Hand-over after the visit to the toy buyer.

They want a solar-powered wheeled robot kit for children learning how a motor and gears make something move. It is a cheap product, at 200,000 kits a year. The child builds all of it at a table, with no tools, screws or glue, and should see gears turning in the finished robot.

What they need:
- It runs on sunlight only: 1.5 V and 0.18 W in full sun, with no battery.
- It does at least 0.3 m/s on a smooth, level floor in full sun. Steering isn't needed, but the child must be able to make it run backwards.
- It stays upright when it starts in either direction, wherever the child has set the panel.
- The panel is aimed at the sun by hand, through at least 75 degrees of tilt, and stays where it is put.
- Standing with the panel nearly level, it is at most 200 mm wide, 150 mm long and 150 mm high. It weighs no more than 150 g.
- It is used indoors and on dry, smooth paths, so expect dust and some grit, but no rain.

It has to fit the buyer's other construction sets. Their pieces join through round holes of 3.5 mm, and larger accessories plug into round sockets of 6 mm. The robot's head should be such an accessory, with more than one place to plug it in.

The maker is a toy moulder. Their presses take two-plate moulds only. There is no assembly line: pieces go into the box loose or on their runners, so anything that needs soldering or crimping has to arrive finished from a supplier.

# The design

**What 0.18 W can push**

At 1.5 V the sun gives 120 mA. A small coreless motor, 7 x 16 mm and 14,000 rpm at 1.2 V, idles on about 25 mA, so 95 mA makes torque. At 0.74 N mm/A that is 0.07 N mm. Everything follows from this small torque. I estimate rolling and bearing drag at 2 N mm on the wheel axle.

The load cases are:
- a start at full sun, forwards and in reverse
- steady running
- a child's hands pressing pieces together and turning the head

**1. Two large wheels, a tail and two skids**

The motor's reaction tries to turn the body round the axle. A body hanging freely between two wheels can't resist this, because the panel has to sit above the axle. Two small trailing wheels, 56 mm behind the axle, take the reaction.

The large wheels are 110 mm across. The brackets reach 27 mm below the axle, so 60 mm wheels would leave at most 3 mm under them. The 110 mm wheels leave about 26 mm.

In reverse the reaction lifts the tail instead. I estimate 7 N mm of righting moment with the neck as set, but only 4 at its forward stop, against 6 N mm of drive. Stretched straight out from the front cover, the head and neck lie about 60 mm further forward. That takes 0.2 N x 60 = 12 N mm, so the body then tips forward with 5 N mm even at rest. I keep the neck's range for aiming, so each bracket carries a skid that catches the body. It reaches 50 mm ahead of the axle and clears the floor by 3 mm.

- Hold: going over the skids would take 1.4 N x 50 = 70 N mm, against 6 + 5 = 11.
- Drag: the skids carry at most 11 / 50 = 0.22 N. At an assumed friction of 0.2 that costs 0.2 x 0.22 x 55 = 2.4 N mm at the wheels. With the 3.3 N mm of peak drag from section 6, a reverse start then takes 5.7 of the 6 N mm.

The skid costs another mould.

**2. A ratio of 150 to 1, in three stages**

- Stall torque at the wheels: 0.07 x 150 x 60% efficiency = about 6 N mm.
- In use I expect 4.5 N mm at 60 rpm, which is 2π x 0.055 m x 1/s = 0.35 m/s.
- Grip: 6 N mm / 55 mm = 0.11 N, against about 1 N on the large wheels. Bare plastic treads are enough.

Two stages would need about 12 to 1 each. With an 8-tooth pinion that means 98 teeth, or a radius of 19.6 mm at module 0.4. The well under the axle has a radius of 12.6 mm. Three stages of 49/8, 55/13 and 58/10 fit it.

**3. The motor lies slanted and drives a crown gear**

A motor parallel to the axle would have 17.4 mm between the red gear's back and the side wall. The 16 mm can would leave 1.4 mm for its end and leads. Instead it lies on the body's centre seam, rising rearward at 55 degrees, and its pinion drives the face of a crown gear. The leads leave at the top rear.

The depth of this mesh is critical. The right body half therefore holds both the motor's saddles and the post behind the crown gear. A foam pad in the left half, squeezed by 0.8 mm, presses the motor into those saddles.

**4. An axle that comes apart**

A headed steel shaft, 42 mm long, joins two acetal couplers that run in the side walls. Their flanges take the end thrust, so it never reaches the loose red gear. At about 60 rpm, plain bearings will do.

Each wheel plugs into its coupler with a 4 mm hexagon key. A sleeve round the coupler takes the bending off that key. Three rods, 46 mm long on a radius of 6.3 mm, carry the wheel. One central rod in a round hole would pass torque by grip alone. Three pass it sideways, with 6 / (3 x 6.3) = 0.3 N each.

**5. Pegs that a child can push**

A peg tight over its whole length would be too hard to push in. The pegs are hexagons 3.45 mm across corners, which slip into the 3.5 mm holes. Only short bands, 0.7 mm long and 3.6 mm across, crush. I estimate 14 N a band, still to be tested.

**6. Wheels built from few shapes**

A one-piece ring would fill a 110 mm square of mould and leave nothing to build. Four equal segments lap and peg together. Hub and ring have four spoke places, and I fit three spokes. This saves two spokes and four pins a kit, but the imbalance costs an estimated 1.3 N mm once a turn. Drag then peaks at 3.3 N mm against 4.5. The same hub and tyre serve in the large wheels and the tail.

**7. A body in two halves, with clear covers**

The halves meet on the centre plane, so each bearing lies wholly in one moulding. Clear front and rear covers show the gears, and a closed floor well keeps grit off them from below.

The covers snap on hooks 0.9 mm thick, 6.3 and 5 mm long, that bend by 0.35 mm. Strain is 1.5 x 0.9 x 0.35 / length², which gives 1.2% and 1.9%.

**8. A head that stays where it is put**

A neck with two hinges, 20 mm apart, carries the panel. The head weighs about 20 g. At 45 mm from the lower hinge that is 0.2 N x 45 = 9 N mm. Each hinge eye has three pads, 0.06 mm tight on a 3 mm pin, and its ring springs between them. I estimate 55 N mm of hold at each hinge. A plain tight bore would have no such spring.

The neck's foot plugs into a 6 mm socket in the deck or in either cover.

**9. Reversing without a switch**

Two coil springs at the panel's rear edge are its terminals. Each lead ends in a fork that slides under a spring and is pressed with about 2 N. Swapping the forks reverses the robot, and shade or a pulled fork stops it. The 1 mm leads loop freely, so the head can turn.

**How the pieces are made**

- Structure: ABS, injection moulded. At this volume every shape repays its tool.
- Gears, couplers and skids: moulded acetal, which runs dry. The gears' sprues sit on surfaces that touch nothing, since two-plate moulds leave a stub.
- Covers: moulded clear polycarbonate.
- Pins and rods: moulded lying down, so the crush bands can sit anywhere along a peg.
- Hub: its tyre lips alternate by quarters, so the groove needs no slide.
- Tyres: compression-moulded natural rubber.
- Output shaft: cold headed. Gear shaft: cut from spring wire. Contact springs: coiled. All three are nickel plated.
- Foam pad: die cut.
- Bought: motor with leads and crimped forks, and the solar module, supplied with its springs soldered on.

**Order of building**

1. Lay the right coupler, shafts, red gear, motor with pinion, green gear, foam, output gear and left coupler in the right half.
2. Close the left half and snap on the covers.
3. Pin on the brackets, then the tail arms with their wheels, and the skids.
4. Build each large wheel on the table and push it into its coupler.
5. Build the head, close the neck round its hinges, and plug it in.
6. Slide the forks under the springs.

For service, the hooks' ends show in the covers' windows and can be pressed back.

**Check against the brief**

- 1.5 V, 0.18 W, no battery: met.
- 0.3 m/s: 0.35 m/s calculated, to be tested. The spare torque suits level floors only.
- Runs backwards: met with the head on the deck, by swapping the forks; a start takes at most 3.7 of the 6 N mm. With the head stretched out in front it takes 5.7, on an assumed friction, so that setting isn't shown and is to be tested on several floors. Its drag must come down first: plugging one wheel in half a turn round sets the missing spokes opposite each other, and saves most of the 1.3 N mm.
- Upright at every start: met. Forwards, the tail wheels hold 1.4 N x 56 = 78 N mm, against about 7 + 17 + 6 = 30 with the head stretched out from the rear cover. In reverse the body can lean forward by about 3 degrees before the skids catch it. They hold 70 N mm, against 11 with the head stretched out from the front cover.
- 75 degrees of tilt: met, 91.5 degrees at the neck alone.
- Panel stays put: to be tested. Hinge friction follows the pads' fit, so the mould pins need tuning to about 0.02 mm.
- Size: met, at 176 x 132 x 127 mm.
- 150 g: open. The estimate of 143 g is only 5% under, so the kit is to be weighed, and walls thinned if it is over.
- No tools, screws or glue: none are needed if a child can push hard enough. The drive disc goes onto three rods at once, 3 x 14 = 42 N. Push forces are to be tried with children, and the bands eased if they are too high.
- 3.5 mm holes and 6 mm sockets: met, with three places for the head.
- Gears on view: met.
- Dust and grit: to be tested. There are no seals.
- Two-plate moulds, nothing soldered or crimped in house: met.
- Cheap: not costed. Pieces and tools must be priced before release.

One more weak spot: there is no slip clutch. Twisting one wheel hard against the other can round the couplers' sockets. Their strength has still to be worked out against a child's grip; if it falls short, they need larger hexagons on the shaft and key, or a joint that slips.

design.py (build123d, millimetres) builds the pieces and their assembly, and ends with product, the parts list, where each made piece names the folder of its shop programs. Its other words: bodies: what moves as one, the first standing still; joins: how the copies of a body hold; joints: a tree, each at 0 in the pose drawn; after: joints that move first; holds_by: the pair that keeps a setting, or hand, or load; stops: copies that meet at the end of a range; couples: gears, screws, belts and cables; rolls: how it runs on the floor; cables: drawn only; order: each copy with the way it comes from, and how far; show: about six seconds of the product at work; along: threaded on before the wire is fixed; yearly: how many are made in a year; spec: the ratings, loads, sizes and flows of such a product; turn: leaves its place by turning; drives: what moves each axis. Part 1 of 2:

FILE: design.py
"""Solar wheel robot: a kit of push-fit mouldings round a one-motor gearbox."""
from math import acos, asin, atan2, cos, degrees, hypot, pi, radians, sin, tan

from build123d import *


# Places on the body are (u, h): u rearward and h upward from the axle; x runs to the robot's left.

# The kit's peg system: hexagon pegs slip into round holes, and grip on one short band in each, with about 14 N
hole_d = 3.5
crush, crush_band, crush_ramp = 0.1, 0.7, 0.3  # the band's corners are this much wider than the hole; its length and ramps
slip = 0.05  # play of what is only located
rib_crush = 0.15  # of the three ribs in a hexagon socket, on its diameter; 25 to 30 N push a shaft or key home
hole_pitch = 5.7
boss_d = 6
lead_in = 0.4
play = 0.2  # running clearance
gear_play, axle_play = 0.1, 0.15  # of the gears on their shafts, and of the couplers in the walls
end_play = 0.15
draft_angle, deep_draft = 1, 0.6
thin_wall = 1.2
seat = 2.8  # longest bore that one mould pin leaves without draft

# Body halves
body_x, body_u, body_top, body_bottom = 23, 22, 33.5, -11
body_wall = 1.6
inner_x = body_x - body_wall
horn = [(-14, body_top), (-11.3, 37.3), (-7.8, 37.3)]
ear_notch_r, ear_notch_end = 7.8, 4.7
deck_top, deck_lip_under, inner_wall = 21, 16.8, 1.4
socket_d = 6
socket_collar_r, socket_pad_u, socket_pad_under = 4.4, 4.9, 17.4
deck_end, socket_pad_end = 8.5, 7  # where their undersides run into the motor cradle
well_r, well_x = 12.6, 14  # closed well in the floor, under the gears
upper_holes, vent_d = [(13, 28.6), (15.6, 23.6)], 1.6
middle_hole = (8.5, 9.8)
post_u, post_h, post_d = 17.3, -5.7, 5.5
post_peg_d, post_core_d = 2.4, 3.3
cradle_post_at, cradle_post_d = (22.5, -6.2), 4.4  # along and across the motor; it ties the halves beside the sponge
blind_depth = 5
bearing_boss_d, bearing_boss_x = 9.5, 19.5
hook_heights, hook_width = (26.3, post_h), 4.5
hook_in, hook_out, hook_tip = 19.5, 21.5, 25.8
hook_barb, hook_crest, hook_ramp = 0.4, 0.3, 25  # height and flat of the barb, angle of its lead-in
# The hooks' arms stand clear of the wall: 6.3 and 5 long, they bend by 0.35 with 1.2% and 1.9% of strain; 15 N snap a cover on.
hook_thickness, hook_roots, hook_head_u = 0.9, (18.8, 20.1), 23.4

# Covers
cover_x, cover_bottom, cover_depth, cover_wall = 22.7, -12.8, 3.6, 1.1
cover_rim, cover_chamfer, cover_corner = 1.3, 0.9, 1.4
top_notch, bottom_notch = (11.3, 9, 22.5), (4.8, 3, -9)  # half width at the edge, at the root; height of the root
cover_socket_h, cover_pair_x, cover_pair_h, cover_boss_reach = 10, 17.4, 7, 1.5
catch_depth, window_rib = 2.7, (1, 1.1)  # rib round each hook's window: width, height

# Motor and gears: 49/8 x 55/13 x 58/10 = 150 to 1
module, pressure_angle, backlash = 0.4, 20, 0.1
motor_teeth, crown_teeth, red_teeth, green_teeth, green_pinion_teeth, output_teeth = 8, 49, 13, 55, 10, 58
# Shift, dedendum and addendum in modules. The wheels' long tips keep the contact ratio at 1.25 when all bearing play is taken up.
motor_form, pinion_form, wheel_form = (0.4, 1.25, 0.85), (0.4, 1.55, 0.9), (-0.4, 1.25, 1.2)
gear_centres = module * (red_teeth + green_teeth) / 2 - 0.05  # under load the gears part by their bearings' play
green_direction = 147  # of its shaft from the axle
motor_d, motor_length, motor_front, motor_slant = 7, 16, 13.5, 55
motor_shaft_d, motor_shaft_length = 1, 4.7
pinion_start, pinion_length = 7.9, 3.9
pinion_grip, pinion_rib = 0.08, 14  # its ribs' interference on the diameter, and their angle
saddles, sponge_rib, sponge_seat = (16.8, 26.2), 21.5, 5.7
sponge_size = (7, 6.5, 3)
lead_d = 1
lead_pitch, lead_slot = 1.1, 0.85
shaft_d, shaft_af, shaft_end = 2.8, 2.4, 21  # output shaft: round under the red gear, hexagons at both ends
gear_shaft_d, gear_shaft_from, gear_shaft_to, gear_post_d = 1.5, 0, 19.5, 3.9
crown_in, crown_out, crown_back, gear_web = 9.6, 10.8, -4, 1.2
crown_tip_room, crown_root_room = 0.07, 0.15
thrust_post_r, thrust_post_d, thrust_play = 7.4, 3.2, 0.05
red_hub_d, red_hub_x, red_pinion_x = 6.4, -6, (7, 10)
green_x, green_hub_d, green_hub_x = (7.6, 9.6), 3.8, 5
output_x, output_hub_d = (10.6, 12.8), 5.6
output_hub_x = output_x[0]  # hub and shoulder stand well clear of the red gear, so that the couplers take the axle's end thrust
gate_boss_d, gate_boss_r = 2.6, 3.9  # takes a gear's sprue beside its hub, where the stub turns in free air
coupler_d = 6.2
coupler_x, coupler_flange = (13.6, 28.5), (8.6, 1.3)  # flange: diameter and thickness
key_af, key_length, key_turn = 4, 6, -6.5  # hexagon between coupler and drive disc
disc_sleeve_d, disc_sleeve_x = 8.6, 23.8  # takes the wheel's bending off that hexagon

# Large wheels
ring_r, ring_x, ring_width, ring_lap_z = 55, 81.5, 5.5, 2
ring_hole_r, ring_hole_angles, ring_lap = 51, (-36, -15.6, 0, 15.6, 36), 5
ring_flange_r, ring_tip_r, ring_root_r, ring_teeth = 42.7, 43.5, 46.6, 36
ring_gap = (3.2, 5.2)  # width between two teeth, at the root and at the tips
ring_pocket_r, ring_groove_r, ring_groove_depth, ring_boss_width = (47.9, 53.8), (43.8, 46.9), 0.8, 5.6
tooth_core = (44.9, 2.2)  # radius of its tip, width of its base
hub_width, hub_r, hub_lip_r, hub_lip, hub_inner_r = 6.5, 17, 17.9, 1.2, 15.4
hub_hole_r, rod_circle_r, hub_rib_r, hub_centre_d = 12.5, 6.3, (8.6, 9.8), 7.4
tyre_r, tyre_width = 20.8, 4
tyre_stretch = 0.45  # on its radius
spoke_half = (ring_hole_r - hub_hole_r) / 2
spoke_thickness, spoke_edge, spoke_rim = 6.5, 2.9, 1.2
lobe_centre, lobe_r, lobe_hole = (10.7, 2), 11.5, (17.6, 5.5)
lobe_slot_centre, lobe_slot_r = (9.6, -3.2), 6.4
spoke_angles = (0, 180, 270)
spoke_flips = (0, 180, 180, 180, 0, 0)  # a spoke fits either way up: left wheel, then right
disc_x, disc_width, disc_plate, disc_r = 29.6, 5.9, 2.5, 12
disc_teeth, disc_root_r, disc_tip_r, disc_tooth = 12, 12.6, 15.9, (4.2, 2.2)  # tooth: width at root and tip
disc_first_tooth = 15  # degrees from the first rod
rod_d, rod_collar, rod_bays, rod_groove = 4.8, 4, 5, (1.2, 0.45)  # groove: width, depth
rod_length = ring_x - disc_x - disc_width
head_d, head_length = 5, 3.6  # of the pins
journal_d, journal_head_d = 4.2, 6  # of the tail wheels
pin_length, long_pin_length, rod_peg_length = 12.5, 19, 6.3
pin_bands, long_pin_bands, peg_band = (1.2, 8.2), (1.2, 4.6), 3.2  # where the bands begin, from a pin's head or shoulder
left_wheel_turn, right_wheel_turn = 66, -53  # of the first spoke, each seen from outboard
left_hub_turn, right_hub_turn = 90, 270  # of the first rod from that spoke

# Brackets and tail
bracket_u, bracket_bottom, bracket_top, bracket_thickness = 21, -27, -12, 6
fork_top, fork_in, fork_throat, fork_hole_d, fork_head = -2, 13.3, 2.6, 4.3, 1.5
bracket_row_h = -23
bracket_face, fork_core = 1.4, (-10.8, 4)  # wall over its coring; middle and height of the core under each fork
bracket_steps = [(13.7, -14.3), (8, -20.2)]  # inner upper corners of the stepped recess
arm_thickness, arm_web, arm_width, arm_leg_width, arm_droop = 7, 4.4, 7, 10, 20
arm_root, arm_holes = (2, 1.8), (7, 25)  # where the beam starts, and its holes from there
arm_block = (6.8, 9.6, 0.6)  # length, height, height of its middle above the pin
arm_elbow, arm_leg, arm_leg_angle, arm_brace, arm_axle = (40, 4.5), 22, 75, 16, 5.8
arm_jaw = (3, 2.5, 1.5)  # its reach up the bracket's step and along under it, and the lower jaw's thickness
skid_foot, skid_width = (27, -30.3), 8  # foot: forward and up from the pin; it clears the floor by 3 mm, 50 mm ahead of the axle

# Neck
foot_r, foot_thickness = 8, 1.5
foot_peg_length, foot_band, foot_core = 4, 1.8, (3.2, 4.3)  # core: diameter and depth; the band grips with 30 N
neck_h, neck_length, neck_lean = 26.3, 20, 8
knuckle_pin_d, knuckle_r, fork_x = 3, 2.7, 2.5
lug_width, hinge_eye_d = 2 * fork_x - play, knuckle_pin_d + play
# Each hinge eye is a friction spring: its ring bends between three pads that are tight on the pin, and a hinge holds about 55 N mm.
hinge_grip, hinge_pad, cheek_land, foot_land = 0.06, 30, 1.4, 2.2  # interference on the diameter; the pads' angle and length
hinge_tip_d = 2.5
lug_toe = (3.3, -1.9)  # stops the head on the neck
neck_x, barrel_d, barrel_x = 5.3, 6.6, 9
neck_outline = [(-2.2, 3.7), (3.4, 3.7), (4.2, 6), (4.2, 15), (5, 16), (4.4, 16.9), (-2.6, 16.9), (-4.6, 12.5), (-4.6, 6.5)]
neck_cheek = [(-2, 0), (3, 0), (3, neck_length - 3.4), (2, neck_length), (-2, neck_length)]
neck_chamfer = 1.7
neck_channel_at, neck_channel = (0.8, 10.3), (2.6, 10, 0.8)  # width, length, depth
neck_core_at, neck_core = (0, 8.2), (4.6, 5, 3)
neck_peg_at, neck_peg_d, neck_peg_length = (0.5, 14.2), 2.4, 2.8
neck_range, head_range = [-54.5, 37], [-28.5, 57]
neck_folded = -40  # from here on the head can be stowed between the covers

# Head: origin on the knuckle, Y rearward along the panel, Z square to it
head_raise = 5.5
frame_x, frame_front, frame_rear, frame_top, frame_under = 21, -46.8, 6, 17, 15.5
window_x, window_y = 16.3, (-42, 2)
brow_wall_y, brow_under, brow_ribs, rib = -44.6, 13.3, (3.5, 14.5), 1.1
brow_lug = [(-46.6, 14.9), (-44.6, 13), (-40.8, 12.9), (-40.8, 13.8)]  # each rib runs on under the solar module
ear_y, ear_z, ear_d, ear_height, ear_face_d, ear_recess_d = -16, 6.1, 15.2, 4.7, 12.6, 9.8
ear_x, ear_bevel, ear_recess_depth = 23, 1.6, 0.4
skirt = [(frame_front, 13.6), (-30.2, 11.8), (-27.1, 3.7), (-24.8, 3.6), (-23.6, ear_z), (-2, ear_z), (frame_rear, 14.7)]
skirt_wall, skirt_bevel = 1.5, 0.6
skirt_tab_r, ear_pad_x, ear_tip_d = 4.5, (16.2, 18.6), 3
contact_y, contact_boss_d, contact_x = 9.6, 8.6, (6, 10.7, 14, 18.3, 22)  # dome tip, groove, and the three faces
plug_d, plug_head, plug_dome, plug_cross_depth = 9.4, 5, (2.3, 2.2), 1.2  # dome: radius of its flat, height
plug_hole_d = 4.3  # the plug's shank guides the spring
spring_d, spring_wire, spring_free_length = 5.5, 0.5, 5.5  # free length
terminal_thickness, terminal_length, sleeve_d, sleeve_length, terminal_turn = 0.3, 15.5, 2, 9.5, -19
fork_width, fork_slot, fork_reach = 6.8, 4.3, 2.7  # fork terminal for M4
eyelet_thickness = 0.2  # of the solar module's solder lugs
spring_length = contact_x[3] - contact_x[2] - terminal_thickness - eyelet_thickness
board_x, board_y, board_thickness, resin_height = 18.8, (-43.3, 4.4), 1.2, 1.2
shell_x, shell_top, shell_under, face_y, chin_r = 19.3, frame_under - board_thickness, 3.3, -27.5, 7.4
shell_tail = [(3.5, shell_under), (9, 8.8), (9, 10.6), (6, 10.6), (3.5, shell_top)]
shell_rib, shell_rib_width = [(-13, -0.1), (-8.5, 4), (3.5, 4), (6.5, 7), (3.5, 10), (-12, 10)], 2
eye_x, eye_z, eye_d, eye_seat_y, eye_length, eye_barrel_d = 9.6, 7, 12.7, -33, 4.5, 13.4
eye_spigot_d, eye_spigot_length = 10.5, 3.5
lens_d, lens_rise, bezel_length = 10.8, 0.6, 1.6


def polar(r, angle):
    return (r * cos(radians(angle)), r * sin(radians(angle)))


def both_ways(points):
    """The points and their mirror images across the Y axis."""
    return [(side * x, y) for x, y in points for side in (1, -1)]


def level(z):
    return Plane.XY.offset(z)


def drafted(amount, angle=draft_angle, mode=Mode.ADD):
    """Extrudes the open sketch along Z, its sides leaning in by the mould's draft."""
    bodies = []
    for prism in extrude(amount=abs(amount), dir=(0, 0, amount), mode=Mode.PRIVATE).solids():
        box = prism.bounding_box()
        root = Plane((0, 0, box.min.Z if amount > 0 else box.max.Z), z_dir=(0, 0, amount))
        bodies.append(prism.draft([f for f in prism.faces() if abs(f.normal_at().Z) < 0.5], root, angle))
    add(bodies, mode=mode)


def turned(outline, arc=360):
    """A solid of revolution about Z through the (radius, z) corners."""
    return Solid.revolve(Face(Wire.make_polygon([(r, 0, z) for r, z in outline])), arc, Axis.Z)


def peg_holes(points, mouth, end, d=hole_d, through=True, lead=lead_in):
    """Holes along Z, with a lead-in at the mouth and, if they go through, at the other end."""
    r, step = d / 2, lead if end > mouth else -lead
    far = [(r, end - step), (r + lead, end)] if through else [(r, end)]
    with Locations(*points):
        add(turned([(0, mouth), (r + lead, mouth), (r, mouth + step), *far, (0, end)]), mode=Mode.SUBTRACT)


def blind_holes(points, mouth, end, d=hole_d):
    """Deep holes along Z: drafted from the mouth down to a straight seat at the bottom."""
    way = 1 if end > mouth else -1
    r = d / 2 + (abs(end - mouth) - seat) * tan(radians(draft_angle))
    with Locations(*points):
        add(turned([(0, mouth), (r + lead_in, mouth), (r, mouth + way * lead_in), (d / 2, end - way * seat), (d / 2, end), (0, end)]), mode=Mode.SUBTRACT)


def taper(d, root, tip):
    """A drafted pin on the Z axis, of diameter d at its root."""
    return turned([(0, root), (d / 2, root), (d / 2 - abs(tip - root) * tan(radians(deep_draft)), tip), (0, tip)])


def round_pin(d, root, tip, lead=lead_in):
    """A pin on the Z axis with a chamfered tip."""
    r, step = d / 2, lead if tip > root else -lead
    return turned([(0, root), (r, root), (r, tip - step), (r - lead, tip), (0, tip)])


def band(start):
    """A peg's band, as distances from its root."""
    return (start, start + crush_band)


def root_band(mouth=0):
    """The band of a peg that is drawn along its axis: it runs from the root into a hole that opens that far from it."""
    return (0, mouth + lead_in + crush_band)


def pegs(points, root, tip, *bands, hole=hole_d, corners=6, lead=lead_in):
    """Pegs along Z that slip in a round hole; only the corners of their bands crush."""
    length, loose, tight = abs(tip - root), hole - slip, hole + crush
    across = {0: loose, length - lead: loose, length: loose - 2 * lead}
    for start, end in bands:
        across |= {max(start - crush_ramp, 0): loose, start: tight, end: tight, end + crush_ramp: loose}
    sections = [Wire.make_polygon([(*polar(across[along] / 2, 360 * k / corners), root + (tip - root) * along / length) for k in range(corners)]) for along in sorted(across)]
    return [Pos(*point) * Solid.make_loft(sections, ruled=True) for point in points]


def hexagon(af, z0, z1):
    """A hexagon bar on the Z axis, with a corner on X."""
    return Solid.extrude(Face(Wire.make_polygon([(*polar(af / 2 / cos(pi / 6), 60 * k), z0) for k in range(6)])), (0, 0, z1 - z0))


def hex_socket(af, mouth, end):
    """A slip fit on a hexagon. Ribs on three flats rise by the draft toward its bottom, where they crush."""
    def rib_section(crest, z):
        return Wire.make_polygon([(0, crest, z), (af / 8, crest + 0.3, z), (-af / 8, crest + 0.3, z)])
    crest, r = (af - rib_crush) / 2, af / 2 + 0.3
    crush_rib = Solid.make_loft([rib_section(crest + abs(end - mouth) * tan(radians(deep_draft)), mouth), rib_section(crest, end)], ruled=True)
    socket = hexagon(af + slip, mouth, end).cut(*[Rot(0, 0, 120 * k) * crush_rib for k in range(3)])
    add([socket, turned([(0, mouth), (r, mouth), (0, mouth + (r if end > mouth else -r))])], mode=Mode.SUBTRACT)


def padded_bore(bore, tight_d, z0, z1, angle, ramp=0.5):
    """A bore on the Z axis, less three pads of that angle that are tight_d across from z0 to z1, and run out toward both ends."""
    r = tight_d / 2
    pad = turned([(r, z0), (r, z1), (r + 0.2, z1 + ramp), (r + 0.2, z0 - ramp)], angle)
    return bore.cut(*[Rot(0, 0, 90 - angle / 2 + 120 * k) * pad for k in range(3)])


def friction_eye(place, z0, z1, land):
    """A hinge eye along the place's Z, with its pads in the middle."""
    r, middle = hinge_eye_d / 2, (z0 + z1) / 2
    bore = turned([(0, z0), (r + 0.15, z0), (r, z0 + 0.15), (r, z1 - 0.15), (r + 0.15, z1), (0, z1)])
    add(place * padded_bore(bore, knuckle_pin_d - hinge_grip, middle - land / 2, middle + land / 2, hinge_pad), mode=Mode.SUBTRACT)


def sector(r0, r1, a0, a1):
    """The face between two radii and two angles."""
    with BuildSketch() as face:
        with BuildLine():
            outer = CenterArc((0, 0), r1, a0, a1 - a0)
            inner = CenterArc((0, 0), r0, a0, a1 - a0)
            Line(inner @ 0, outer @ 0)
            Line(inner @ 1, outer @ 1)
        make_face()
    return face.sketch


def half_tooth(teeth, form, r):
    """Half the angle (radians) that an involute tooth fills at radius r."""
    alpha = radians(pressure_angle)
    at_r = acos(min(1, module * teeth / 2 * cos(alpha) / r))
    thickness = module * (pi / 2 + 2 * form[0] * tan(alpha)) - backlash / 2
    return thickness / (module * teeth) + tan(alpha) - alpha - tan(at_r) + at_r


def gear_radii(teeth, form):
    """Root and tip radius."""
    shift, dedendum, addendum = form
    return module * (teeth / 2 + shift - dedendum), module * (teeth / 2 + shift + addendum)


def gear_face(teeth, form):
    """An involute spur gear with its first tooth on +X."""
    root, tip = gear_radii(teeth, form)
    start = max(root, module * teeth / 2 * cos(radians(pressure_angle)))
    edges = []
    for k in range(teeth):
        def at(r, side, turn=k):
            return polar(r, 360 * turn / teeth + side * degrees(half_tooth(teeth, form, r)))
        for side in (-1, 1):
            edges.append(Edge.make_three_point_arc(at(start, side), at((start + tip) / 2, side), at(tip, side)))
            if start > root:
                edges.append(Edge.make_line(at(root, side), at(start, side)))
        edges += [Edge.make_line(at(tip, -1), at(tip, 1)), Edge.make_line(at(root, 1), at(root, -1, k + 1))]
    face = Face(Wire(edges))
    return face if face.normal_at().Z > 0 else -face


# ---------------------------------------------------------------- gearbox body
# The halves are drawn with X = u, Y = h and Z across the robot; the seam is at Z = 0.
green_at = polar(gear_centres, green_direction)
posts = both_ways([(post_u, post_h)])
cradle_post = tuple((Rot(0, 0, motor_slant) * Pos(cradle_post_at)).position)[:2]
seam_pegs = [*posts, cradle_post]
DECK = Plane.XZ.offset(-deck_top)
MOTOR_AXIS = Plane((0, 0, 0), x_dir=(0, 0, -1), z_dir=(*polar(1, motor_slant), 0))


def below(h, r):
    """The part of a circle round the axle that lies under the height h."""
    with BuildSketch() as segment:
        Circle(r)
        split(bisect_by=Plane.XZ.offset(-h), keep=Keep.TOP)
    return segment.sketch


def hook_outline(root):
    """A cover hook in (u, x): a block on the wall, the arm, and the head with its barb."""
    back, catch, crest = hook_in + hook_thickness, body_u + catch_depth + 0.1, hook_out + hook_barb
    nose = crest - (hook_tip - catch - hook_crest) * tan(radians(hook_ramp))
    with BuildSketch() as hook:
        Polygon((root - 3, hook_in), (hook_tip, hook_in), (hook_tip, nose), (catch + hook_crest, crest), (catch, crest), (catch, hook_out), (hook_head_u + 0.3, hook_out),
                (hook_head_u, back), (root, back), (root, hook_out), (root - 3, hook_out), align=None)
        fillet(hook.vertices().sort_by_distance((root, back))[0], 0.4)
    return hook.sketch


def body_half(gear_post_end):
    """What the left and right halves have in common, on the +Z side."""
    slant = Rot(0, 0, motor_slant)
    motor_middle, cradle_room = motor_front + motor_length / 2, motor_length - 2 * end_play
    deck_under, lip_u = deck_top - inner_wall, inner_wall - body_u
    with BuildPart() as half:
        # side wall, notched for the ear of the stowed head
        with BuildSketch(level(inner_x)):
            with BuildLine():
                edge = Polyline((ear_notch_end, body_top), (body_u, body_top), (body_u, body_bottom), (-body_u, body_bottom), (-body_u, body_top), *horn)
                RadiusArc(edge @ 1, edge @ 0, -ear_notch_r)
            make_face()
        drafted(body_wall)
        # deck with its front lip, and the slanted motor cradle that forms its rear ramp
        with BuildSketch(level(inner_x)):
            Polygon((-body_u, deck_top), (-body_u, deck_lip_under), (lip_u, deck_lip_under), (lip_u, deck_under), (deck_end, deck_under), (deck_end + 1, deck_top), align=None)
            with Locations(cradle_post):
                Circle(cradle_post_d / 2)
            with Locations(slant * Pos(motor_middle, 0)):
                Rectangle(cradle_room + 2 * inner_wall, motor_d + 2 * inner_wall)
                Rectangle(cradle_room, motor_d, mode=Mode.SUBTRACT)
            with Locations(slant * Pos(motor_front, -1)):
                Rectangle(3 * inner_wall, motor_d - 2, mode=Mode.SUBTRACT)
            with Locations(*[slant * Pos(r, 0) for r in saddles]):
                Rectangle(inner_wall, motor_d + 1)
        drafted(-inner_x, deep_draft)
        with BuildSketch(MOTOR_AXIS.offset(motor_front)):
            Circle(motor_d / 2)
        extrude(amount=motor_length + end_play, mode=Mode.SUBTRACT)
        with BuildSketch(MOTOR_AXIS.offset(motor_front + motor_length - 1)):  # slot that grips the leads
            Rectangle(lead_pitch + lead_d, lead_slot)
        extrude(amount=2 * inner_wall, mode=Mode.SUBTRACT)
        # floor with the two posts that join the halves, and the well that keeps grit from the gears
        with BuildSketch(level(inner_x)):
            with Locations((0, body_bottom)):
                Rectangle(2 * body_u, inner_wall, align=(Align.CENTER, Align.MIN))
            with Locations(*posts):
                Circle(post_d / 2)
                Rectangle(inner_wall, post_h - body_bottom, align=(Align.CENTER, Align.MAX))
        drafted(-inner_x, deep_draft)
        with BuildSketch(level(well_x + thin_wall)):
            add(below(body_bottom + inner_wall / 2, well_r + thin_wall))
        drafted(-well_x - thin_wall, deep_draft)
        with BuildSketch():
            add(below(post_h, well_r))
        drafted(well_x, deep_draft, Mode.SUBTRACT)
        # bosses behind the peg holes, axle bearing and gear post
        with BuildSketch(level(inner_x)):
            for side in (1, -1):
                ends = [(side * u, h) for u, h in upper_holes]
                SlotCenterPoint((Vector(ends[0]) + Vector(ends[1])) / 2, ends[0], boss_d + 0.4)
        drafted(body_wall - blind_depth - thin_wall)
        with BuildSketch(level(inner_x)):
            Circle(bearing_boss_d / 2)
        drafted(bearing_boss_x - inner_x)
        with BuildSketch(level(inner_x)):
            with Locations(green_at):
                Circle(gear_post_d / 2)
        drafted(gear_post_end - inner_x, deep_draft)
        # four hooks for the covers; the floor is notched where a slide frees the lower ones from the wall
        for side in (1, -1):
            for h, root in zip(hook_heights, hook_roots):
                with BuildSketch(Plane((0, h, 0), x_dir=(side, 0, 0), z_dir=(0, -side, 0))):
                    add(hook_outline(root))
                extrude(amount=hook_width / 2, both=True)
        with BuildSketch(level(inner_x)):
            with Locations(*both_ways([((hook_roots[1] + hook_head_u) / 2, body_bottom)])):
                Rectangle(hook_head_u - hook_roots[1], 2 * inner_wall + play)
        extrude(amount=hook_in + hook_thickness - inner_x, mode=Mode.SUBTRACT)
        blind_holes(both_ways(upper_holes) + posts, body_x, body_x - blind_depth)
        with Locations(*both_ways(upper_holes)):
            add(taper(vent_d, body_x, body_x - blind_depth - thin_wall), mode=Mode.SUBTRACT)
        with Locations(*posts):  # cores
            add(taper(post_core_d, body_x - blind_depth, seat + thin_wall), mode=Mode.SUBTRACT)
        peg_holes(both_ways([middle_hole]), body_x, inner_x, through=False)
        peg_holes([(0, 0)], bearing_boss_x, body_x, coupler_d + axle_play, through=False, lead=0.3)
    return half.part


def make_left_body():
    """Its deck reaches over the seam with the whole of the head's socket."""
    post_end = coupler_x[0] + end_play
    with BuildPart() as collar:
        with BuildSketch():
            with Locations((0, (deck_top + socket_pad_under) / 2)):
                Rectangle(2 * socket_collar_r + 0.5, deck_top - socket_pad_under - 2 * inner_x * tan(radians(deep_draft)))
        drafted(-socket_collar_r - 1, deep_draft)
        with BuildSketch(DECK):
            Circle(socket_collar_r)
        extrude(amount=blind_depth, mode=Mode.INTERSECT)
    with BuildPart() as left:
        add([body_half(post_end), collar.part])
        with BuildSketch(level(inner_x)):
            Polygon((-socket_pad_u, deck_top - 0.1), (-socket_pad_u, socket_pad_under), (socket_pad_end, socket_pad_under), (deck_end + 1, deck_top - 0.1), align=None)
        drafted(-inner_x, deep_draft)
        with Locations(DECK):
            peg_holes([(0, 0)], 0, blind_depth, socket_d, through=False, lead=0.5)
        with BuildSketch(level(inner_x)):  # rib behind the sponge
            with Locations(Rot(0, 0, motor_slant) * Pos(sponge_rib, 0)):
                Rectangle(inner_wall, motor_d + 1)
        drafted(sponge_seat - inner_x, deep_draft)
        with BuildSketch(MOTOR_AXIS.offset(motor_front)):  # the sponge presses the motor into the right half's saddles
            Circle(motor_d / 2 + end_play)
        extrude(amount=motor_length + end_play, mode=Mode.SUBTRACT)
        peg_holes([green_at], post_end, gear_shaft_to + end_play, gear_shaft_d + slip, through=False, lead=0.3)
        peg_holes(seam_pegs, 0, seat, post_peg_d, through=False, lead=0.3)
    return left.part


def make_right_body():
    """It holds both the motor and the crown gear's thrust post, so that one moulding sets the depth of their mesh."""
    post_end = end_play - green_hub_x
    with BuildPart() as right:
        add(body_half(post_end).mirror(Plane.XY))
        with BuildSketch(DECK):  # notch for the other half's socket
            Circle(socket_collar_r + play)
        extrude(amount=inner_wall, mode=Mode.SUBTRACT)
        peg_holes([green_at], -post_end, gear_shaft_from, gear_shaft_d + slip, through=False, lead=0.3)
        add(pegs(seam_pegs, 0, seat - play, (0, 0.3 + crush_band), hole=post_peg_d, lead=0.3))
        with Locations(polar(thrust_post_r, motor_slant)):  # backs the crown gear against its pinion
            add(taper(thrust_post_d, -inner_x, crown_back - thrust_play))
    return right.part


def cover_outline(inset=0):
    """The cover's notched outline, or the pocket inside its rim."""
    right = [(bottom_notch[1], bottom_notch[2]), (bottom_notch[0], cover_bottom), (cover_x, cover_bottom), (cover_x, body_top), (top_notch[0], body_top), (top_notch[1], top_notch[2])]
    with BuildSketch() as outline:
        Polygon(*right, *[(-x, y) for x, y in right[::-1]], align=None)
        if inset:
            offset(amount=-inset, kind=Kind.INTERSECTION)
        else:
            fillet([v for v in outline.vertices() if abs(v.X) > cover_x - 1], cover_corner)
    return outline.sketch


cover_pairs = both_ways([(cover_pair_x, cover_pair_h + way * hole_pitch / 2) for way in (1, -1)])


def make_cover():
    """X across the robot, Y = h; Z points out of the body from its edge."""
    inside = cover_depth - cover_wall
    with BuildPart() as cover:
        with BuildSketch():
            add(cover_outline())
        drafted(cover_depth)
        chamfer(cover.edges().group_by(Axis.Z)[-1], cover_chamfer)
        with BuildSketch():
            add(cover_outline(cover_rim))
        drafted(inside, mode=Mode.SUBTRACT)
        with BuildSketch(level(inside)):
            with Locations((0, cover_socket_h)):
                Circle(socket_d / 2 + thin_wall)
            with Locations(*both_ways([(cover_pair_x, cover_pair_h)])):
                SlotCenterToCenter(hole_pitch, boss_d, rotation=90)
        drafted(-inside - cover_boss_reach)
        # a rib on each side centres the cover between the walls, so that a knock can't unhook it
        with BuildSketch(Plane.XZ.offset(-cover_pair_h)):
            boss, guide = cover_pair_x + boss_d / 2 - 0.6, inner_x - 0.1
            Polygon((boss, -cover_boss_reach), (guide - lead_in, -cover_boss_reach), (guide, 0.6 - cover_boss_reach), (guide, 0), (inner_x + 0.1, 0), (inner_x + 0.1, inside), (boss, inside), align=None)
            mirror(about=Plane.YZ)
        extrude(amount=rib / 2, both=True)
        peg_holes([(0, cover_socket_h)], cover_depth, -cover_boss_reach, socket_d, through=False)
        peg_holes(cover_pairs, cover_depth, -cover_boss_reach, through=False)
        # windows for the hooks, each framed by a rib; the rim stays as the bar that they catch
        window_in, window_out, window_half = hook_in - hook_barb - end_play, hook_out + slip, hook_width / 2 + end_play
        frame_in = window_in - window_rib[0]
        with BuildSketch(level(inside)):
            with Locations(*both_ways([((frame_in + window_out) / 2, h) for h in hook_heights])):
                Rectangle(window_out - frame_in, 2 * (window_half + window_rib[0]))
        drafted(-window_rib[1])
        for side in (1, -1):
            for h in hook_heights:
                with BuildSketch(Plane.XZ.offset(-h)):
                    outline = [(window_in, -0.5), (window_out + 0.3, -0.5), (window_out + 0.3, 0), (window_out, 0.9), (window_out, catch_depth), (cover_x + 1, catch_depth), (cover_x + 1, cover_depth), (window_in, cover_depth)]
                    Polygon(*[(side * x, z) for x, z in outline[::side]], align=None)
                extrude(amount=window_half, both=True, mode=Mode.SUBTRACT)
    return cover.part


# ---------------------------------------------------------------- motor and gear train
def make_motor():
    """Coreless brushed motor, 7 x 16 with a 1 mm shaft; its front face is at Z = 0."""
    with BuildPart() as can:
        Cylinder(motor_d / 2, motor_length, align=(Align.CENTER, Align.CENTER, Align.MIN))
        chamfer(can.edges().filter_by(GeomType.CIRCLE), 0.2)
        Cylinder(motor_shaft_d / 2 + 0.03, motor_length - 2, align=(Align.CENTER, Align.CENTER, Align.MIN), mode=Mode.SUBTRACT)
    return can.part


def make_motor_rotor():
    with BuildPart() as rotor:
        add(round_pin(motor_shaft_d, motor_length - 2.05, -motor_shaft_length, lead=0.1))
    return rotor.part


def make_motor_pinion():
    """Only three ribs crush on the shaft: they take up the moulding's scatter, and stress the hub to under 30 MPa.
    Its closed end takes the sprue in the middle, so that the hub has no weld line."""
    bottom, r = motor_front - motor_shaft_length - pinion_start, (motor_shaft_d + slip) / 2
    with BuildPart() as pinion:
        extrude(gear_face(motor_teeth, motor_form), amount=pinion_length)
        bore = turned([(0, bottom), (r, bottom), (r, pinion_length - 0.2), (r + 0.2, pinion_length), (0, pinion_length)])
        add(padded_bore(bore, motor_shaft_d - pinion_grip, bottom, pinion_length - 0.6, pinion_rib), mode=Mode.SUBTRACT)
    return pinion.part


def crown_section(r):
    """Section of a face-gear tooth at radius r, conjugate to the motor pinion."""
    rolling = r * motor_teeth / crown_teeth
    slope = tan(acos(module * motor_teeth / 2 * cos(radians(pressure_angle)) / rolling))
    width = rolling * 2 * (pi / motor_teeth - half_tooth(motor_teeth, motor_form, rolling)) - backlash
    root, tip = gear_radii(motor_teeth, motor_form)
    half = [(width / 2 + (depth - rolling) * slope, -depth) for depth in (tip + crown_root_room, root + crown_tip_room)]
    return Wire.make_polygon([(r, y, z) for y, z in half] + [(r, -y, z) for y, z in half[::-1]])


def gate_boss(root, tip):
    with Locations((gate_boss_r, 0)):
        add(taper(gate_boss_d, root, tip))


def make_red_gear():
    """Crown gear with a pinion; it runs loose on the round middle of the output shaft. Z = x."""
    foot = -gear_radii(motor_teeth, motor_form)[1] - crown_root_room
    with BuildPart() as gear:
        with BuildSketch(level(crown_back)):
            Circle(crown_out + 0.1)
        drafted(foot - crown_back)
        with BuildSketch(level(foot)):
            Circle(crown_in - 0.1)
        drafted(crown_back + gear_web - foot, mode=Mode.SUBTRACT)
        with PolarLocations(0, crown_teeth):
            add(Solid.make_loft([crown_section(crown_in), crown_section(crown_out)], ruled=True))
        add([taper(red_hub_d, crown_back, red_pinion_x[0]), taper(red_hub_d, crown_back, red_hub_x)])
        gate_boss(crown_back, red_hub_x)
        extrude(Pos(0, 0, red_pinion_x[0]) * gear_face(red_teeth, pinion_form), amount=red_pinion_x[1] - red_pinion_x[0])
        peg_holes([(0, 0)], red_hub_x, red_pinion_x[1], shaft_d + gear_play, through=False, lead=0.3)
    return gear.part


def wheel_web(teeth, hub_d, span):
    """Thins a spur wheel from both faces between its hub and its rim."""
    rim = gear_radii(teeth, wheel_form)[0] - gear_web
    depth = (span[1] - span[0] - gear_web) / 2
    for face, way in zip(span, (1, -1)):
        add(turned([(hub_d / 2, face), (rim, face), (rim - depth, face + way * depth), (hub_d / 2 + depth, face + way * depth)]), mode=Mode.SUBTRACT)


def make_green_gear():
    """Z = x."""
    with BuildPart() as gear:
        extrude(Pos(0, 0, green_x[0]) * gear_face(green_teeth, wheel_form), amount=green_x[1] - green_x[0])
        wheel_web(green_teeth, output_hub_d, green_x)
        extrude(Pos(0, 0, green_x[1]) * gear_face(green_pinion_teeth, pinion_form), amount=coupler_x[0] - green_x[1])
        add(taper(green_hub_d, green_x[0], green_hub_x))
        with Locations((gate_boss_r / 2, 0, green_hub_x + 1)):  # ties the gate's boss to the hub
            Box(gate_boss_r, thin_wall, green_x[0] - green_hub_x, align=(Align.CENTER, Align.CENTER, Align.MIN))
        gate_boss(sum(green_x) / 2, green_hub_x)
        peg_holes([(0, 0)], green_hub_x, coupler_x[0], gear_shaft_d + gear_play, through=False, lead=0.3)
    return gear.part


def make_output_gear():
    """It sits between the shaft's shoulder and the left coupler. Z = x."""
    with BuildPart() as gear:
        extrude(Pos(0, 0, output_x[0]) * gear_face(output_teeth, wheel_form), amount=output_x[1] - output_x[0])
        with BuildSketch(level(output_hub_x)):
            Circle(output_hub_d / 2)
        extrude(amount=coupler_x[0] - output_hub_x)
        wheel_web(output_teeth, output_hub_d + 0.4, output_x)
        gate_boss(sum(output_x) / 2, coupler_x[0])
        hex_socket(shaft_af, output_hub_x, coupler_x[0])
    return gear.part


def make_output_shaft():
    """Z = x."""
    with BuildPart() as shaft:
        add(hexagon(shaft_af, -shaft_end, shaft_end))
        with Locations((0, 0, -coupler_x[0])):
            Cylinder(shaft_d / 2, coupler_x[0] + output_hub_x, align=(Align.CENTER, Align.CENTER, Align.MIN))
        add(turned([(0, -shaft_end), (shaft_af / 2 - 0.2, -shaft_end), (shaft_d / 2 + 0.1, 0.5 - shaft_end), (shaft_d / 2 + 0.1, shaft_end - 0.5), (shaft_af / 2 - 0.2, shaft_end), (0, shaft_end)]), mode=Mode.INTERSECT)
    return shaft.part


def make_gear_shaft():
    with BuildPart() as shaft:
        Cylinder(gear_shaft_d / 2, gear_shaft_to - gear_shaft_from, align=(Align.CENTER, Align.CENTER, Align.MIN))
        chamfer(shaft.edges().filter_by(GeomType.CIRCLE), 0.2)
    return shaft.part


coupler_shoulder = bearing_boss_x - end_play


def make_coupler():
    """Runs in the side wall and passes the shaft's torque to the drive disc. Z = x."""
    flange_d, flange = coupler_flange
    start, end = coupler_x
    r, back = coupler_d / 2, coupler_shoulder - flange
    with BuildPart() as coupler:
        outline = [(output_hub_d / 2 - 0.5, start), (output_hub_d / 2, back), (flange_d / 2, back), (flange_d / 2, coupler_shoulder), (r, coupler_shoulder), (r, body_x), (r - 0.05, end - 0.25), (r - 0.3, end)]
        add(turned([(0, start), *outline, (0, end)]))
        hex_socket(shaft_af, start, shaft_end)
        hex_socket(key_af, end, end - key_length - end_play)
    return coupler.part


def make_sponge():
    with BuildPart() as sponge:
        with BuildSketch():
            RectangleRounded(*sponge_size[:2], 0.5)
        extrude(amount=sponge_size[2])
    return sponge.part


# ---------------------------------------------------------------- wheels; Z points outboard
rod_places = [polar(rod_circle_r, 120 * k) for k in range(3)]
hub_holes = [polar(hub_hole_r, 90 * k) for k in range(4)]


def make_drive_disc():
    boss_end = coupler_x[1] - disc_x
    with BuildPart() as disc:
        with BuildSketch():
            Circle(disc_root_r)
            with PolarLocations(0, disc_teeth, start_angle=disc_first_tooth):
                root, tip = disc_tooth[0] / 2, disc_tooth[1] / 2
                Polygon((disc_r, -root), (disc_root_r + 1, -root), (disc_tip_r, -tip), (disc_tip_r, tip), (disc_root_r + 1, root), (disc_r, root), align=None)
        drafted(disc_plate)
        with BuildSketch(level(disc_plate)):
            Circle(disc_r)
        drafted(disc_width - disc_plate)
        fillet(disc.edges().group_by(Axis.Z)[-1], 0.6)
        with BuildSketch():
            Circle(disc_r - thin_wall)
            Circle(disc_sleeve_d / 2 + play, mode=Mode.SUBTRACT)
            with PolarLocations(rod_circle_r, 3):
                Circle(boss_d / 2, mode=Mode.SUBTRACT)
        drafted(disc_width - thin_wall, mode=Mode.SUBTRACT)
        with BuildSketch():
            Circle(disc_sleeve_d / 2)
        drafted(disc_sleeve_x - disc_x)
        add(taper(coupler_d + slip, disc_sleeve_x - disc_x, boss_end), mode=Mode.SUBTRACT)
        add(turned([(0, disc_sleeve_x - disc_x), (coupler_d / 2 + 0.3, disc_sleeve_x - disc_x), (0, disc_sleeve_x - disc_x + 2)]), mode=Mode.SUBTRACT)
        # the key, with a cone round its root
        add(hexagon(key_af, boss_end, boss_end - key_length), rotation=(0, 0, key_turn))
        chamfer(disc.edges().group_by(Axis.Z)[0], lead_in)
        add(turned([(0, boss_end), (key_af / 2 + 0.25, boss_end), (0, boss_end - key_af / 2 - 0.25)]))
        peg_holes(rod_places, disc_width, 0, through=False)
        blind_holes([(0, 0)], disc_width, disc_width - blind_depth)
    return disc.part


def make_rod():
    """Its shoulders are at Z = 0 and Z = rod_length."""
    r, (width, depth) = rod_d / 2, rod_groove
    bay = (rod_length - 2 * rod_collar) / rod_bays
    with BuildPart() as rod:
        with BuildSketch(Plane.XZ):
            Polygon((0, 0), (r - 0.3, 0), (r, 0.3), (r, rod_length - 0.3), (r - 0.3, rod_length), (0, rod_length), align=None)
            with Locations(*[(r, rod_collar + k * bay) for k in range(rod_bays + 1)]):
                Polygon((0, width / 2), (-depth, width / 6), (-depth, -width / 6), (0, -width / 2), align=None, mode=Mode.SUBTRACT)
        revolve(axis=Axis.Z)
        add(pegs([(0, 0)], 0, -rod_peg_length, band(peg_band)) + pegs([(0, 0)], rod_length, rod_length + rod_peg_length, band(peg_band)))
    return rod.part


def make_hub():
    """The tyre's two lips alternate by quarters, so that the groove needs no slide. Z = 0 is its middle."""
    half, lean = hub_width / 2, (hub_width - hub_lip) * tan(radians(draft_angle))
    with BuildPart() as hub:
        for k in range(4):
            way = (-1) ** k
            with BuildSketch(Plane.XZ.rotated((0, 0, 90 * k + 45))):
                outline = [(0, -half), (hub_r - lean, -half), (hub_r, half - hub_lip), (hub_lip_r, half - hub_lip), (hub_lip_r, half - lead_in), (hub_lip_r - lead_in, half), (0, half)]
                Polygon(*[(r, way * z) for r, z in outline[::way]], align=None)
            revolve(axis=Axis.Z, revolution_arc=90)
        for way in (1, -1):
            with BuildSketch(level(way * half)) as pockets:
                Circle(hub_inner_r)
                add(Circle(hub_rib_r[1], mode=Mode.PRIVATE) - Circle(hub_rib_r[0], mode=Mode.PRIVATE), mode=Mode.SUBTRACT)
                Circle(hub_centre_d / 2, mode=Mode.SUBTRACT)
                with Locations(*hub_holes):
                    Circle(boss_d / 2 + 0.1, mode=Mode.SUBTRACT)
                with Locations(*rod_places):
                    Circle(boss_d / 2 - 0.1, mode=Mode.SUBTRACT)
                with PolarLocations(rod_circle_r, 3, start_angle=60):
                    Rectangle(boss_d, rib, mode=Mode.SUBTRACT)
                fillet(pockets.vertices(), 0.5)
            drafted(way * (thin_wall / 2 - half), mode=Mode.SUBTRACT)
        peg_holes(hub_holes + rod_places, half, -half, lead=0.3)
        peg_holes([(0, 0)], half, -half, journal_d + play, lead=0.3)
    return hub.part


def make_tyre():
    bore = hub_r - tyre_stretch
    with BuildPart() as tyre:
        with BuildSketch(Plane.XZ) as section:
            with Locations((bore, 0)):
                Rectangle(tyre_r - bore, tyre_width, align=(Align.MIN, Align.CENTER))
            fillet(section.vertices().group_by(Axis.X)[-1], tyre_width / 2 - 0.1)
            fillet(section.vertices().group_by(Axis.X)[0], 1)
        revolve(axis=Axis.Z)
    return tyre.part


def make_spoke():
    """Two opposed D-shaped lobes; the end holes lie on X, and Z = 0 is its middle."""
    half = spoke_thickness / 2
    with BuildSketch() as lobe:
        with Locations(lobe_centre):
            Circle(lobe_r)
        split(bisect_by=Plane.XZ.offset(spoke_edge), keep=Keep.BOTTOM)
        fillet(lobe.vertices().group_by(Axis.Y)[0].sort_by(Axis.X)[-1], spoke_edge - 0.4)
    with BuildSketch() as pocket:
        with Locations(lobe_centre):
            Circle(lobe_r - spoke_rim)
        split(bisect_by=Plane.XZ.offset(spoke_edge - spoke_rim), keep=Keep.BOTTOM)
        Circle(boss_d / 2 + 0.2, mode=Mode.SUBTRACT)
        with Locations((spoke_half, 0), lobe_hole):
            Circle(boss_d / 2, mode=Mode.SUBTRACT)
    dish = pocket.faces().sort_by(SortBy.AREA)[-1]
    dish = dish.fillet_2d(0.5, dish.vertices())
    with BuildSketch() as slot:
        add(dish)
        with Locations(lobe_slot_centre):
            Circle(lobe_slot_r, mode=Mode.INTERSECT)
    with BuildPart() as spoke:
        for way in (1, -1):
            for turn in (0, 180):
                with BuildSketch():
                    add(lobe.sketch, rotation=turn)
                drafted(way * half)
        Cylinder(boss_d / 2 + 0.1, spoke_thickness)
        for way in (1, -1):
            with BuildSketch(level(way * half)):
                with PolarLocations(0, 2):
                    add(dish)
            drafted(way * (thin_wall / 2 - half), mode=Mode.SUBTRACT)
        with BuildSketch():
            with PolarLocations(0, 2):
                add(slot.sketch)
        extrude(amount=half, both=True, mode=Mode.SUBTRACT)
        peg_holes([(0, 0)] + [(way * x, way * y) for x, y in ((spoke_half, 0), lobe_hole) for way in (1, -1)], half, -half, lead=0.3)
    return spoke.part


def make_ring_segment():
    """A quarter of the ring, its middle hole on X. One end laps over the next segment, the other under it."""
    seam = 0.05  # degrees left open at each end
    outboard = ring_width - ring_lap_z
    pitch = 360 / ring_teeth
    gaps = [pitch * k for k in range(-5, 5)]
    with BuildPart() as segment:
        with BuildSketch(level(ring_lap_z)):
            add(sector(ring_flange_r, ring_r, -45 + ring_lap + seam, 45 + ring_lap - seam))
        drafted(-ring_lap_z)
        with BuildSketch(level(ring_lap_z)):
            add(sector(ring_tip_r, ring_r, -45 - ring_lap + seam, 45 - ring_lap - seam))
            with Locations(*[Rot(0, 0, a) for a in gaps]):
                root, tip = ring_gap[0] / 2, ring_gap[1] / 2
                Polygon((ring_root_r, -root), (ring_root_r, root), (ring_flange_r, tip), (ring_flange_r, -tip), align=None, mode=Mode.SUBTRACT)
        drafted(outboard)
        # inboard coring: pockets between the holes, a groove, and a core in each tooth
        boss = degrees(ring_boss_width / 2 / ring_hole_r)
        with BuildSketch():
            for a0, a1 in zip(ring_hole_angles, ring_hole_angles[1:]):
                add(sector(*ring_pocket_r, a0 + boss, a1 - boss))
        drafted(ring_width - thin_wall, mode=Mode.SUBTRACT)
        with BuildSketch():
            add(sector(*ring_groove_r, -45 + ring_lap + 1.5, 45 + ring_lap - 1.5))
            add(sector(*ring_pocket_r, ring_hole_angles[-1] + boss, 45 + ring_lap - 1.3))
        drafted(ring_groove_depth, mode=Mode.SUBTRACT)
        with BuildSketch(level(ring_groove_depth)):
            with Locations(*[Rot(0, 0, a + pitch / 2) for a in gaps[1:-1]]):
                Polygon((tooth_core[0], -0.3), (ring_groove_r[1] - 0.1, -tooth_core[1] / 2), (ring_groove_r[1] - 0.1, tooth_core[1] / 2), (tooth_core[0], 0.3), align=None)
        drafted(ring_width - thin_wall - ring_groove_depth, mode=Mode.SUBTRACT)
        peg_holes([polar(ring_hole_r, a) for a in ring_hole_angles], 0, ring_width)
        peg_holes([polar(ring_hole_r, -45)], ring_lap_z, ring_width, lead=0.3)
        add(pegs([polar(ring_hole_r, 45)], ring_lap_z, ring_width - play, root_band()))
    return segment.part


def headed_pin(d, length, *starts):
    """The head stands on Z = 0 and the shank points to -Z, with a band at each of the starts."""
    with BuildPart() as pin:
        Cylinder(d / 2, head_length, align=(Align.CENTER, Align.CENTER, Align.MIN))
        chamfer(pin.edges().group_by(Axis.Z)[-1], 0.7)
        add(pegs([(0, 0)], 0, -length, *map(band, starts)))
    return pin.part


def make_pin():
    return headed_pin(head_d, pin_length, *pin_bands)


def make_long_pin():
    """The axle of a tail wheel. The square end of its journal stops on the arm, and sets the hub's end play."""
    journal = hub_width + 2 * play
    with BuildPart() as pin:
        add(headed_pin(journal_head_d, long_pin_length, *[journal + start for start in long_pin_bands]))
        Cylinder(journal_d / 2, journal, align=(Align.CENTER, Align.CENTER, Align.MAX))
    return pin.part


# ---------------------------------------------------------------- brackets and tail
def make_bracket_pin():
    """Z = 0 is the shoulder that bears on the body."""
    head, top = bracket_thickness - fork_head, bracket_thickness + 0.2
    with BuildPart() as pin:
        add(round_pin(head_d, head, top))
        add(pegs([(0, 0)], head, 0, band(pin_bands[0]), hole=fork_hole_d, lead=0.2) + pegs([(0, 0)], 0, 0.3 - blind_depth, band(peg_band)))
    return pin.part


bracket_holes = both_ways([(post_u, bracket_row_h), (post_u, bracket_row_h + hole_pitch), (post_u - hole_pitch, bracket_row_h)])
bracket_middle_holes = [(0, bracket_row_h), (0, bracket_row_h + hole_pitch)]


def make_bracket():
    """X = u, Y = h; Z = 0 lies on the body's side wall."""
    half = bracket_thickness / 2
    (step_u, step_h), (low_u, low_h) = bracket_steps
    with BuildSketch() as plate:
        Polygon((0, bracket_bottom), (bracket_u, bracket_bottom), (bracket_u, fork_top), (fork_in, fork_top), (fork_in, bracket_top), (0, bracket_top), align=None)
        fillet([v for v in plate.vertices() if v.X > 1], 1)
        with Locations((post_u, post_h)):
            Rectangle(fork_throat, hole_pitch, align=(Align.CENTER, Align.MIN), mode=Mode.SUBTRACT)
        mirror(about=Plane.YZ)
    with BuildSketch() as recess:
        Polygon((low_u, bracket_bottom - 1), (bracket_u + 1, bracket_bottom - 1), (bracket_u + 1, step_h), (step_u, step_h), (step_u, low_h), (low_u, low_h), align=None)
        mirror(about=Plane.YZ)
    with BuildPart() as bracket:
        with BuildSketch(level(half)):
            add(plate.sketch)
        drafted(-half)
        with BuildSketch(level(half)):
            add(plate.sketch)
            add(recess.sketch, mode=Mode.SUBTRACT)
        drafted(half)
        with BuildSketch():  # coring from the inner face
            side, bottom, knee, top = boss_d / 2 + 0.2, bracket_bottom + thin_wall, bracket_row_h + boss_d, bracket_top - thin_wall
            Polygon((side, bottom), (low_u - thin_wall, bottom), (low_u - thin_wall, knee), (step_u - thin_wall, knee), (step_u - thin_wall, top), (side, top), align=None)
            with Locations((post_u, fork_core[0])):
                RectangleRounded(bracket_u - fork_in - 2 * thin_wall, fork_core[1], 0.5)
            mirror(about=Plane.YZ)
        drafted(bracket_thickness - bracket_face, mode=Mode.SUBTRACT)
        peg_holes(bracket_holes, 0, half, lead=0.3)
        peg_holes(bracket_middle_holes, 0, bracket_thickness, lead=0.3)
        peg_holes(posts, bracket_thickness - fork_head, 0, fork_hole_d, through=False, lead=0.1)
        with Locations(*posts):
            add(taper(head_d + play + slip, bracket_thickness, bracket_thickness - fork_head), mode=Mode.SUBTRACT)
    return bracket.part


def step_jaws():
    """Outline, from a pin in the bracket, of the jaws that grip the corner of the bracket's step."""
    step_u, step_h = bracket_steps[0][0] - post_u, bracket_steps[1][1] - bracket_row_h
    up, along, jaw = arm_jaw
    return [(0, step_h + up), (step_u, step_h + up), (step_u, step_h), (step_u - along, step_h), (step_u - along, step_h - jaw), (step_u, -1), (0, -1)]


KNEE = Pos(arm_elbow) * Rot(0, 0, arm_leg_angle)


def make_tail_arm():
    """A knee with a block at each end; its pin is at the origin, and Z = 0 is its middle."""
    block_length, block_height, block_rise = arm_block
    axle, tip, brace_end = [(KNEE * Pos(along, 0)).position for along in (arm_axle, arm_leg, arm_brace)]
    root, elbow = Vector(arm_root), Vector(arm_elbow)
    beam = (elbow - root).normalized()
    brace_start = elbow - beam * arm_brace
    with BuildPart() as arm:
        for way in (1, -1):
            with BuildSketch():
                SlotCenterPoint((root + elbow) / 2, elbow, arm_width)
                with Locations(KNEE * Pos(-arm_width / 2, 0)):
                    RectangleRounded(arm_leg + arm_width / 2, arm_leg_width - 0.4, arm_width / 2 - 0.5, align=(Align.MIN, Align.CENTER))
                SlotCenterPoint((brace_start + brace_end) / 2, brace_end, 2)
                with Locations(Rot(0, 0, arm_droop)):  # jaws round the corner of the bracket's step fix the droop both ways
                    Polygon(*step_jaws(), align=None)
            drafted(way * arm_web / 2)
            with BuildSketch():
                with Locations((0, block_rise)):
                    RectangleRounded(block_length, block_height, 0.6)
                with Locations(axle):
                    Circle(arm_leg_width / 2 - 0.6)
                with Locations(KNEE * Pos(arm_leg, 0)):
                    RectangleRounded(arm_leg_width, arm_leg_width, 0.6)
            drafted(way * arm_thickness / 2)
        peg_holes([(0, 0), tip], arm_thickness / 2, -arm_thickness / 2, lead=0.3)
        peg_holes([axle], arm_thickness / 2, -arm_thickness / 2, lead=0.15)
        peg_holes([root + beam * along for along in arm_holes], arm_web / 2, -arm_web / 2, lead=0.2)
    return arm.part


def make_skid():
    """A leg with a round foot, which catches the body in reverse. X points forward from its pin, and Z = 0 is its middle."""
    foot = Vector(skid_foot)
    with BuildPart() as skid:
        for way in (1, -1):
            with BuildSketch():
                SlotCenterPoint(foot / 2, foot, skid_width)
                Polygon(*step_jaws(), align=None)
            drafted(way * arm_web / 2)
            with BuildSketch():
                Circle(skid_width / 2 - 0.2)
            drafted(way * arm_thickness / 2)
        peg_holes([(0, 0)], arm_thickness / 2, -arm_thickness / 2, lead=0.3)
    return skid.part


# ---------------------------------------------------------------- neck
ACROSS = Plane.YZ.location
foot_h = deck_top - (inner_x - foot_r) * tan(radians(deep_draft))

def make_neck_foot():
    """X across the robot; Z = 0 lies on the deck."""
    eye = neck_h - foot_h
    with BuildPart() as foot:
        add(turned([(0, 0), (foot_r, 0), (foot_r, foot_thickness - 0.6), (foot_r - 0.6, foot_thickness), (0, foot_thickness)]))
        add(pegs([(0, 0)], 0, -foot_peg_length, (0, foot_band), hole=socket_d, corners=8))
        with BuildSketch(Plane.YZ):
            with BuildLine():
                arch = CenterArc((0, eye), knuckle_r + 0.3, 3, 174)
                Polyline(arch @ 1, (-knuckle_r - 0.5, foot_thickness), (knuckle_r + 0.5, foot_thickness), arch @ 0)
            make_face()
        extrude(amount=lug_width / 2, both=True)
        draft(foot.faces().filter_by(Axis.X), level(foot_thickness), deep_draft)
        add(taper(foot_core[0], -foot_peg_length, foot_core[1] - foot_peg_length), mode=Mode.SUBTRACT)
        friction_eye(ACROSS * Pos(0, eye), -lug_width / 2, lug_width / 2, foot_land)
    return foot.part


def neck_half():
    """X rearward, Y up the neck from its lower hinge, Z across; the seam is at Z = 0."""
    with BuildPart() as half:
        with BuildSketch(level(fork_x)):
            Polygon(*neck_outline, align=None)
        drafted(-fork_x)
        with BuildSketch(level(fork_x)):
            Polygon(*neck_outline, align=None)
        extrude(amount=neck_x - fork_x)
        chamfer([e for e in half.edges().group_by(Axis.Z)[-1] if e.center().X < -knuckle_r], neck_chamfer)
        with BuildSketch(level(fork_x)):
            with Locations((0, neck_length)):
                Circle(knuckle_r)
            Polygon(*neck_cheek, align=None)
        extrude(amount=neck_x - fork_x)
        with BuildSketch(level(fork_x)):
            Circle(barrel_d / 2)
        drafted(barrel_x - fork_x)
        with BuildSketch(level(neck_x)):
            with Locations(neck_channel_at):
                RectangleRounded(*neck_channel[:2], 0.5)
        drafted(-neck_channel[2], mode=Mode.SUBTRACT)
        with BuildSketch():
            with Locations(neck_core_at):
                RectangleRounded(*neck_core[:2], 0.8)
        drafted(neck_core[2], mode=Mode.SUBTRACT)
        friction_eye(Pos(0, neck_length), fork_x, neck_x, cheek_land)
    return half.part


def make_left_neck():
    with BuildPart() as left:
        add(neck_half())
        add([round_pin(knuckle_pin_d, fork_x, -fork_x, lead=0.1), *pegs([(0, 0)], -fork_x, -neck_x, root_band(), hole=hinge_tip_d, lead=0.3)])
        add(taper(knuckle_pin_d, barrel_x, fork_x + thin_wall), mode=Mode.SUBTRACT)
        peg_holes([neck_peg_at], 0, neck_core[2], neck_peg_d, through=False)
    return left.part


def make_right_neck():
    with BuildPart() as right:
        add(neck_half().mirror(Plane.XY))
        peg_holes([(0, 0)], -fork_x, -neck_x, hinge_tip_d, through=False)
        add(taper(knuckle_pin_d, -barrel_x, -neck_x), mode=Mode.SUBTRACT)
        add(pegs([neck_peg_at], 0, neck_peg_length, root_band(), hole=neck_peg_d, lead=0.3))
    return right.part


# ---------------------------------------------------------------- head
eyes = both_ways([(eye_x, eye_z)])
pin_window = (neck_x - lug_width / 2 + 0.4, knuckle_pin_d + 0.6)


def shell_tub(inset=0):
    """The head shell's outer body, or the room inside it."""
    (belly_y, _), (tail_y, tail_z) = shell_tail[:2]
    with BuildPart() as tub:
        with BuildSketch(level(shell_top)):
            with Locations((0, face_y + inset)):
                Rectangle(2 * (shell_x - inset), tail_y - face_y - 2 * inset, align=(Align.CENTER, Align.MIN))
        drafted(ear_z - chin_r - 1 - shell_top, deep_draft)
        with BuildSketch(Plane.YZ):
            Polygon((face_y, shell_under + inset), (belly_y - 0.4 * inset, shell_under + inset), (tail_y, tail_z + 1.4 * inset), (tail_y, shell_top), (face_y, shell_top), align=None)
            with Locations((ear_y, ear_z)):
                Circle(chin_r - inset)
        extrude(amount=shell_x + 1, both=True, mode=Mode.INTERSECT)
    return tub.part


def make_head_shell():
    with BuildPart() as shell:
        add(shell_tub())
        # eye barrels, which run back into the chin
        with Locations(Plane.XZ):
            with Locations(*eyes):
                r = eye_barrel_d / 2
                add(turned([(0, -eye_seat_y), (r, -eye_seat_y), (r + 0.25, -ear_y), (0, -ear_y)]))
        add(shell_tub(thin_wall), mode=Mode.SUBTRACT)
        with BuildSketch(Plane.XZ.offset(-ear_y)):
            with Locations(*eyes):
                Circle(eye_barrel_d / 2 - thin_wall)
        extrude(amount=ear_y - face_y - thin_wall - 0.2, mode=Mode.SUBTRACT)
        with BuildSketch(Plane.YZ):  # the rim steps down under the contact bosses
            Polygon(*shell_tail[:1:-1], (shell_tail[2][0] + 1, shell_tail[2][1]), (shell_tail[2][0] + 1, shell_top), align=None)
        extrude(amount=shell_x + 1, both=True, mode=Mode.SUBTRACT)
        for side in (1, -1):
            # the chin runs on under the frame to the ear
            with BuildSketch(Plane.YZ.offset(side * (shell_x - 0.5))):
                with Locations((ear_y, ear_z)):
                    add(sector(chin_r - thin_wall, chin_r, 181, 359))
            extrude(amount=side * (ear_x - shell_x + 0.5))
            with BuildSketch(level(ear_z - chin_r + 1)):  # pad for the ear's peg
                with Locations((side * sum(ear_pad_x) / 2, ear_y)):
                    Rectangle(ear_pad_x[1] - ear_pad_x[0], boss_d)
            drafted(chin_r + 2, deep_draft)
        # knuckle; the mould reaches its pins through two windows
        with BuildSketch(Plane.YZ):
            with BuildLine():
                arch = CenterArc((0, 0), knuckle_r, 190, 95)
                Polyline(arch @ 1, lug_toe, (lug_toe[0] + 0.2, shell_under), (-knuckle_r - 0.6, shell_under), arch @ 0)
            make_face()
        extrude(amount=lug_width / 2, both=True)
        draft([f for f in shell.faces().filter_by(Axis.X) if abs(f.center().X) < lug_width], Plane((0, 0, shell_under), z_dir=(0, 0, -1)), deep_draft)
        with Locations(Plane.YZ):
            for side in (1, -1):
                add(round_pin(knuckle_pin_d, 0, side * neck_x, lead=0.3))
        with BuildSketch(level(shell_under)):
            with Locations(*both_ways([((lug_width + pin_window[0]) / 2 - 0.05, 0)])):
                Rectangle(pin_window[0] + 0.1, pin_window[1])
        extrude(amount=thin_wall, mode=Mode.SUBTRACT)
        with BuildSketch(Plane.YZ):  # rib over the knuckle
            Polygon(*shell_rib, align=None)
        extrude(amount=shell_rib_width / 2, both=True)
        draft([f for f in shell.faces().filter_by(Axis.X) if abs(f.center().X) < shell_rib_width], level(shell_under), deep_draft)
        with Locations(Plane.XZ):
            peg_holes(eyes, -eye_seat_y, -face_y, eye_spigot_d, through=False, lead=0.3)
        with Locations(Plane.YZ):
            for side in (1, -1):
                peg_holes([(ear_y, ear_z)], side * shell_x, side * (ear_pad_x[0] - play), ear_tip_d, through=False)
    return shell.part


brow_places = both_ways([(x, brow_wall_y + rib) for x in brow_ribs])
